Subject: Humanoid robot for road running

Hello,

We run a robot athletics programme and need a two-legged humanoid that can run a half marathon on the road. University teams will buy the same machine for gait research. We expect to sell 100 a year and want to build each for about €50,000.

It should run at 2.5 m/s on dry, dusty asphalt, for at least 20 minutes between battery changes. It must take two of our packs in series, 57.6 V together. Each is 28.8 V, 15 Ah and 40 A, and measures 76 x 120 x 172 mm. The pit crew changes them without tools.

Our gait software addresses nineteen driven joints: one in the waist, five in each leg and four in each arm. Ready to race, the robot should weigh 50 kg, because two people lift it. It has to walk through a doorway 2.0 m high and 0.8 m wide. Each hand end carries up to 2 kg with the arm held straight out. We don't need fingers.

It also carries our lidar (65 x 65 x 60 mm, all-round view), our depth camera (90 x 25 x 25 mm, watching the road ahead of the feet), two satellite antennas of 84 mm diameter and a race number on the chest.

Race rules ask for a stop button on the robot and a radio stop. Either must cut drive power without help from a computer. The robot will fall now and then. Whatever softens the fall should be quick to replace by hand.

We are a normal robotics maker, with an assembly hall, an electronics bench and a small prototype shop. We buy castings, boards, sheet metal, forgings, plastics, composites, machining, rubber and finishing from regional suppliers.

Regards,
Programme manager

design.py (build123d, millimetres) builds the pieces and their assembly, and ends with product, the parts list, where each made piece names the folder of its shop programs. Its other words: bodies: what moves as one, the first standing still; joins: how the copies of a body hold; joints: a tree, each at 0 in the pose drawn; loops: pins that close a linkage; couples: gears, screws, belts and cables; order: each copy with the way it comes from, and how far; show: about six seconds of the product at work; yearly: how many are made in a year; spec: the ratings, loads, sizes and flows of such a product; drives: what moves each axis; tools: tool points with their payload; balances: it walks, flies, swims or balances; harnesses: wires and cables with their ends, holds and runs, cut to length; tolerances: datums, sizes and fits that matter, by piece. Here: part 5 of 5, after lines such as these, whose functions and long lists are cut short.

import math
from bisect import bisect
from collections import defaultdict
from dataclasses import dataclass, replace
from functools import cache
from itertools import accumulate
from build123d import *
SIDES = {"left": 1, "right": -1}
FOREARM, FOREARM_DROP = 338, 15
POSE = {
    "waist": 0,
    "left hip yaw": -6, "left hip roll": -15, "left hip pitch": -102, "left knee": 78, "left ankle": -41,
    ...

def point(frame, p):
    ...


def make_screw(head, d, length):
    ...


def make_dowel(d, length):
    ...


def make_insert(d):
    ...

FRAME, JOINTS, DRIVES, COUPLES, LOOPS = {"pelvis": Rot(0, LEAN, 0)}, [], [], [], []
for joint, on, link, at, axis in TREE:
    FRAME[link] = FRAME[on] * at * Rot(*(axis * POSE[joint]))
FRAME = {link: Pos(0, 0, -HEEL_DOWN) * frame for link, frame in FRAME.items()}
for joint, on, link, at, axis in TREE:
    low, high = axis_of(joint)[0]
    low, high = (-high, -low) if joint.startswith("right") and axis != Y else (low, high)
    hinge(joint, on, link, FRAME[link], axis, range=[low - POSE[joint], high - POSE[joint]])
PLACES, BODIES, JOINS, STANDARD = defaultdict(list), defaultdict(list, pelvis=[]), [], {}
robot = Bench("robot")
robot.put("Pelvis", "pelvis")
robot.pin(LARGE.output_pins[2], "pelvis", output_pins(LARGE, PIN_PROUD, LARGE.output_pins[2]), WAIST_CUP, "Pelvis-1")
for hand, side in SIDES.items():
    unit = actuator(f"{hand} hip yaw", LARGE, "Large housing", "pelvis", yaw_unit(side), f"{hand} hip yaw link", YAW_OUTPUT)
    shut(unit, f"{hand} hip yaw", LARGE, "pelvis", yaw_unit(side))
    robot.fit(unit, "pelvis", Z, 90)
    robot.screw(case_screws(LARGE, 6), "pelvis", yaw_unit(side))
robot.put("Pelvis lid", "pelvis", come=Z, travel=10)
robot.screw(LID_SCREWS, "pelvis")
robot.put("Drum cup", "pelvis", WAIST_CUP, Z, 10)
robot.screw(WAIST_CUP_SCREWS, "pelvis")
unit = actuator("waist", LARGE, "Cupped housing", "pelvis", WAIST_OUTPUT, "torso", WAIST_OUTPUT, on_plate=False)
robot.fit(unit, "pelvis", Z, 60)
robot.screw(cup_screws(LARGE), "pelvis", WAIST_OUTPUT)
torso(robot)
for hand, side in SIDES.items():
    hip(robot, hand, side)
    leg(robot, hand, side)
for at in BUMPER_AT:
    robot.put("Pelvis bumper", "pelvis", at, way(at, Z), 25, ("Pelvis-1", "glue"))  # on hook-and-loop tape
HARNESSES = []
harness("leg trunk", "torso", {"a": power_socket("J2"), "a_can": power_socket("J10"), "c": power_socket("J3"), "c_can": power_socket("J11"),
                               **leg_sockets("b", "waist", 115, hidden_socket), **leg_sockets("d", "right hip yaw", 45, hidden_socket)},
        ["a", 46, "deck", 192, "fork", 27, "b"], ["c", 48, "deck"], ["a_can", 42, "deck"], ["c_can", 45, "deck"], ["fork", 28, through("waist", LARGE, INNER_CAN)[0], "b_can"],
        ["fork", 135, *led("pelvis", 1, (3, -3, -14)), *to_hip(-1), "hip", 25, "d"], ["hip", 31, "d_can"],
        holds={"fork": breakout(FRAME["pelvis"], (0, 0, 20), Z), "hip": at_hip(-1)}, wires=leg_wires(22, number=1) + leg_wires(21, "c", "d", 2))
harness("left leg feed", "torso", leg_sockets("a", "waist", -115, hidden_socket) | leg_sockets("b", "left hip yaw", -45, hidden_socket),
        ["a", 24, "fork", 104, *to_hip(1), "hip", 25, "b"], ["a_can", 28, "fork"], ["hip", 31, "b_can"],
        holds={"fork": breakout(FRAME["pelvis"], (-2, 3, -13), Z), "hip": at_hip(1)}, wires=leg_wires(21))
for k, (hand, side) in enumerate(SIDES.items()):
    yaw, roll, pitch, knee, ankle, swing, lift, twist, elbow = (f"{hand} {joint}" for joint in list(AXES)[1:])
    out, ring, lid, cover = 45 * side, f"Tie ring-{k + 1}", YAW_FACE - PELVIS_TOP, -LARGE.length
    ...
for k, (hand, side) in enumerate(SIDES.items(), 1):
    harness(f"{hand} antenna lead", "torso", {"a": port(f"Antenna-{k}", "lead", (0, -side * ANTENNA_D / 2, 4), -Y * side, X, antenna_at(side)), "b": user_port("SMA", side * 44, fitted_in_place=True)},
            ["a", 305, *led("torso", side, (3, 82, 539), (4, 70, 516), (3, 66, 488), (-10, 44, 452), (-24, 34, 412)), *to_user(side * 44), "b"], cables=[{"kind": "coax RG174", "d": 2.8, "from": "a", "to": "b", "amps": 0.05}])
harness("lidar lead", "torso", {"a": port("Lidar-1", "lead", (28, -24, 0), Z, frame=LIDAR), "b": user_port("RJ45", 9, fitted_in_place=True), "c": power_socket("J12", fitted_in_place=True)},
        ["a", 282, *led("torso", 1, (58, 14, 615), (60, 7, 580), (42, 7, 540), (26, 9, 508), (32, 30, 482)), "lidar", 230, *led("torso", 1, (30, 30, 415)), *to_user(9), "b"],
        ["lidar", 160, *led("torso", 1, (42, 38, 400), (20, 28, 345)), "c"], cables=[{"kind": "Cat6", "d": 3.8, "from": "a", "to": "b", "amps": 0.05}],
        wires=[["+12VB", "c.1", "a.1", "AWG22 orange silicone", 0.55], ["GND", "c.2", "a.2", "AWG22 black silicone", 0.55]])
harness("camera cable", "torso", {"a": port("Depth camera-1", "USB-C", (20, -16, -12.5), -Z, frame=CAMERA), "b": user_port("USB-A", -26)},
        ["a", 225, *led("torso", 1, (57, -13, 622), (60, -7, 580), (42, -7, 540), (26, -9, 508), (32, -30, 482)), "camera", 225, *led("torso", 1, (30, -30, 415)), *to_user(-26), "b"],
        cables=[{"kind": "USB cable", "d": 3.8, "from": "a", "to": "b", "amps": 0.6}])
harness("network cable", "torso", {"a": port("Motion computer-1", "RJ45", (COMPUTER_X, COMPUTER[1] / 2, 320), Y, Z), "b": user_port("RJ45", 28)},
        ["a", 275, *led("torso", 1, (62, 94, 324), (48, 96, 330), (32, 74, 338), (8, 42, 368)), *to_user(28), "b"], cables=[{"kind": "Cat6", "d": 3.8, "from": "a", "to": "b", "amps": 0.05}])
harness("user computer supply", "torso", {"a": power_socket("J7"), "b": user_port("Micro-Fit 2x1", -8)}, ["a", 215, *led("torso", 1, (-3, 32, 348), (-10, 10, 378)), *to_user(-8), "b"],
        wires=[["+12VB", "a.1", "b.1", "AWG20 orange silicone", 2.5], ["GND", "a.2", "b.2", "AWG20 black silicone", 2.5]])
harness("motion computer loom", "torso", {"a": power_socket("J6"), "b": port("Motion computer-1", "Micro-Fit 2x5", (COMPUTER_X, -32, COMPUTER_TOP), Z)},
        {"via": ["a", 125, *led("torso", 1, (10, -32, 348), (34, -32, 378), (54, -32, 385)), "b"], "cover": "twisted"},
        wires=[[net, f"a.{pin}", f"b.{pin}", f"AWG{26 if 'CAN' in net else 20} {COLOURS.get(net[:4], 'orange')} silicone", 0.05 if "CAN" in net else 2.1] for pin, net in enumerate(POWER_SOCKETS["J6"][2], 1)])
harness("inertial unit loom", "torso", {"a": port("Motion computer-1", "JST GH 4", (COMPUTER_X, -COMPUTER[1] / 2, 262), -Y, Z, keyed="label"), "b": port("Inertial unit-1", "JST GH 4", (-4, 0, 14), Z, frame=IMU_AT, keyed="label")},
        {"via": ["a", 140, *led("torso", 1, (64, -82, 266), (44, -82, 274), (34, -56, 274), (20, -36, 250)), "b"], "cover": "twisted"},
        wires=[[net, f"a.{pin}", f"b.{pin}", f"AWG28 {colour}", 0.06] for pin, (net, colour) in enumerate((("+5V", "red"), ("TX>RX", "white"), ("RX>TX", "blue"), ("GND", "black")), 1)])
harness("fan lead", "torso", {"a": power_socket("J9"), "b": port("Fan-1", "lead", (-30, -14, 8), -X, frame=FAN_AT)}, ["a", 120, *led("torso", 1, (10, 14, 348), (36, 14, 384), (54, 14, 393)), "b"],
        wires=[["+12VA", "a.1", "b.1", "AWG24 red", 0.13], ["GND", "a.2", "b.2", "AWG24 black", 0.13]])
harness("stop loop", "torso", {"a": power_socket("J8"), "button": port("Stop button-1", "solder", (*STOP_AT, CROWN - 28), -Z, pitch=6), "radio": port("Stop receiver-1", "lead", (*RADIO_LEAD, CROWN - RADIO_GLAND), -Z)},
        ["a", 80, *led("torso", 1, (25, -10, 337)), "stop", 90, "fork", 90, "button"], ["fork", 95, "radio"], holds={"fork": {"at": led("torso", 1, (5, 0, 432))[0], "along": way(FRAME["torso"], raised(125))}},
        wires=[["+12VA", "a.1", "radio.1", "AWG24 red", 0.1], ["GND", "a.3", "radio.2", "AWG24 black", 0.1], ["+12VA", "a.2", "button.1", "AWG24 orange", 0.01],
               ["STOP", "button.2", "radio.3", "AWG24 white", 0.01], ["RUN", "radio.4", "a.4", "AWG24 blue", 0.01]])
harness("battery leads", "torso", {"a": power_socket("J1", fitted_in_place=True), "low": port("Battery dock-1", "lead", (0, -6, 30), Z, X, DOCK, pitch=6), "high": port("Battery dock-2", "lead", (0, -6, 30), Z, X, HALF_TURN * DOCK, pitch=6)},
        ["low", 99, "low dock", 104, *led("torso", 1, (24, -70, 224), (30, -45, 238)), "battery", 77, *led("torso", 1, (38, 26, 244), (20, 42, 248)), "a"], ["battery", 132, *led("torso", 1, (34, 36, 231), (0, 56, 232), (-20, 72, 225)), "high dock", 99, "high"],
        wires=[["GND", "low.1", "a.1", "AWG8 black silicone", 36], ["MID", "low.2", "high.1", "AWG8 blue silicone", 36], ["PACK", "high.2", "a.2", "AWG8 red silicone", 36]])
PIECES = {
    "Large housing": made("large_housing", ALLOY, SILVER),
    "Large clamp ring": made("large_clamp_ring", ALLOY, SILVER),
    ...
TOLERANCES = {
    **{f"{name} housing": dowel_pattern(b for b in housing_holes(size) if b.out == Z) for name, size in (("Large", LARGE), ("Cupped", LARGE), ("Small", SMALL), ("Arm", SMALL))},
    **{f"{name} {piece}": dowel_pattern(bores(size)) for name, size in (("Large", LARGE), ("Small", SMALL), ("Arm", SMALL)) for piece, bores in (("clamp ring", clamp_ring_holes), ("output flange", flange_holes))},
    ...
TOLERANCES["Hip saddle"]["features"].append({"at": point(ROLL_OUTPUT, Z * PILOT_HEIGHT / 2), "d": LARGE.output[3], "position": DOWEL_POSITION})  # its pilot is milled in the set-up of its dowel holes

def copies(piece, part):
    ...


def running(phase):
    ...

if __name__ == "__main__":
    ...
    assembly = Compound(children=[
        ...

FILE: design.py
        *copies("Button screw M4x8", make_screw("Button", 4, 8)),  # Button screw M4x8
        *copies("Button screw M4x10", make_screw("Button", 4, 10)),  # Button screw M4x10
        *copies("Button screw M5x8", make_screw("Button", 5, 8)),  # Button screw M5x8
        *copies("Button screw M5x12", make_screw("Button", 5, 12)),  # Button screw M5x12
        *copies("Cap screw M2.5x6", make_screw("Cap", 2.5, 6)),  # Cap screw M2.5x6
        *copies("Cap screw M3x6", make_screw("Cap", 3, 6)),  # Cap screw M3x6
        *copies("Cap screw M3x8", make_screw("Cap", 3, 8)),  # Cap screw M3x8
        *copies("Cap screw M3x10", make_screw("Cap", 3, 10)),  # Cap screw M3x10
        *copies("Cap screw M3x12", make_screw("Cap", 3, 12)),  # Cap screw M3x12
        *copies("Cap screw M3x16", make_screw("Cap", 3, 16)),  # Cap screw M3x16
        *copies("Cap screw M4x8", make_screw("Cap", 4, 8)),  # Cap screw M4x8
        *copies("Cap screw M4x12", make_screw("Cap", 4, 12)),  # Cap screw M4x12
        *copies("Cap screw M4x16", make_screw("Cap", 4, 16)),  # Cap screw M4x16
        *copies("Cap screw M4x20", make_screw("Cap", 4, 20)),  # Cap screw M4x20
        *copies("Cap screw M5x16", make_screw("Cap", 5, 16)),  # Cap screw M5x16
        *copies("Cap screw M5x20", make_screw("Cap", 5, 20)),  # Cap screw M5x20
        *copies("Countersunk screw M3x8", make_screw("Countersunk", 3, 8)),  # Countersunk screw M3x8
        *copies("Countersunk screw M3x12", make_screw("Countersunk", 3, 12)),  # Countersunk screw M3x12
        *copies("Countersunk screw M3x16", make_screw("Countersunk", 3, 16)),  # Countersunk screw M3x16
        *copies("Countersunk screw M4x8", make_screw("Countersunk", 4, 8)),  # Countersunk screw M4x8
        *copies("Countersunk screw M4x10", make_screw("Countersunk", 4, 10)),  # Countersunk screw M4x10
        *copies("Countersunk screw M4x12", make_screw("Countersunk", 4, 12)),  # Countersunk screw M4x12
        *copies("Countersunk screw M4x20", make_screw("Countersunk", 4, 20)),  # Countersunk screw M4x20
        *copies("Countersunk screw M4x25", make_screw("Countersunk", 4, 25)),  # Countersunk screw M4x25
        *copies("Countersunk screw M4x30", make_screw("Countersunk", 4, 30)),  # Countersunk screw M4x30
        *copies("Countersunk screw M5x16", make_screw("Countersunk", 5, 16)),  # Countersunk screw M5x16
        *copies("Countersunk screw M5x20", make_screw("Countersunk", 5, 20)),  # Countersunk screw M5x20
        *copies("Countersunk screw M5x25", make_screw("Countersunk", 5, 25)),  # Countersunk screw M5x25
        *copies("Countersunk screw M6x16", make_screw("Countersunk", 6, 16)),  # Countersunk screw M6x16
        *copies("Countersunk screw M6x25", make_screw("Countersunk", 6, 25)),  # Countersunk screw M6x25
        *copies("Countersunk screw M6x30", make_screw("Countersunk", 6, 30)),  # Countersunk screw M6x30
        *copies("Dowel 2x6", make_dowel(2, 6)),  # Dowel 2x6
        *copies("Dowel 3x12", make_dowel(3, 12)),  # Dowel 3x12
        *copies("Dowel 4x16", make_dowel(4, 16)),  # Dowel 4x16
        *copies("Dowel 5x8", make_dowel(5, 8)),  # Dowel 5x8
        *copies("Dowel 5x16", make_dowel(5, 16)),  # Dowel 5x16
        *copies("Dowel 6x8", make_dowel(6, 8)),  # Dowel 6x8
        *copies("Dowel 6x12", make_dowel(6, 12)),  # Dowel 6x12
        *copies("Dowel 6x20", make_dowel(6, 20)),  # Dowel 6x20
        *copies("Dowel 8x16", make_dowel(8, 16)),  # Dowel 8x16
        *copies("Dowel 10x26", make_dowel(10, 26)),  # Dowel 10x26
        *copies("Insert M3", make_insert(3)),  # Insert M3
        *copies("Insert M4", make_insert(4)),  # Insert M4
    ])

product = {
    "name": "Running humanoid robot, 19 axes",
    "yearly": 100,
    "pieces": PIECES,
    "bodies": BODIES,
    "joins": JOINS,
    "joints": JOINTS,
    "loops": LOOPS,
    "couples": COUPLES,
    "drives": DRIVES,
    "tools": [{"on": f"Fist-{k}", "at": point(FRAME[f"{hand} forearm"], (FOREARM, 0, -FOREARM_DROP)), "payload_kg": 2} for k, hand in enumerate(SIDES, 1)],
    "balances": True,
    "harnesses": HARNESSES,
    "tolerances": TOLERANCES,
    "order": robot.steps,
    "show": [*(running(phase) for phase in range(1, 16)), {"move": dict.fromkeys(POSE, 0), "seconds": 0.4}],
    "spec": {"grams": 50000, "volts": 57.6},
}
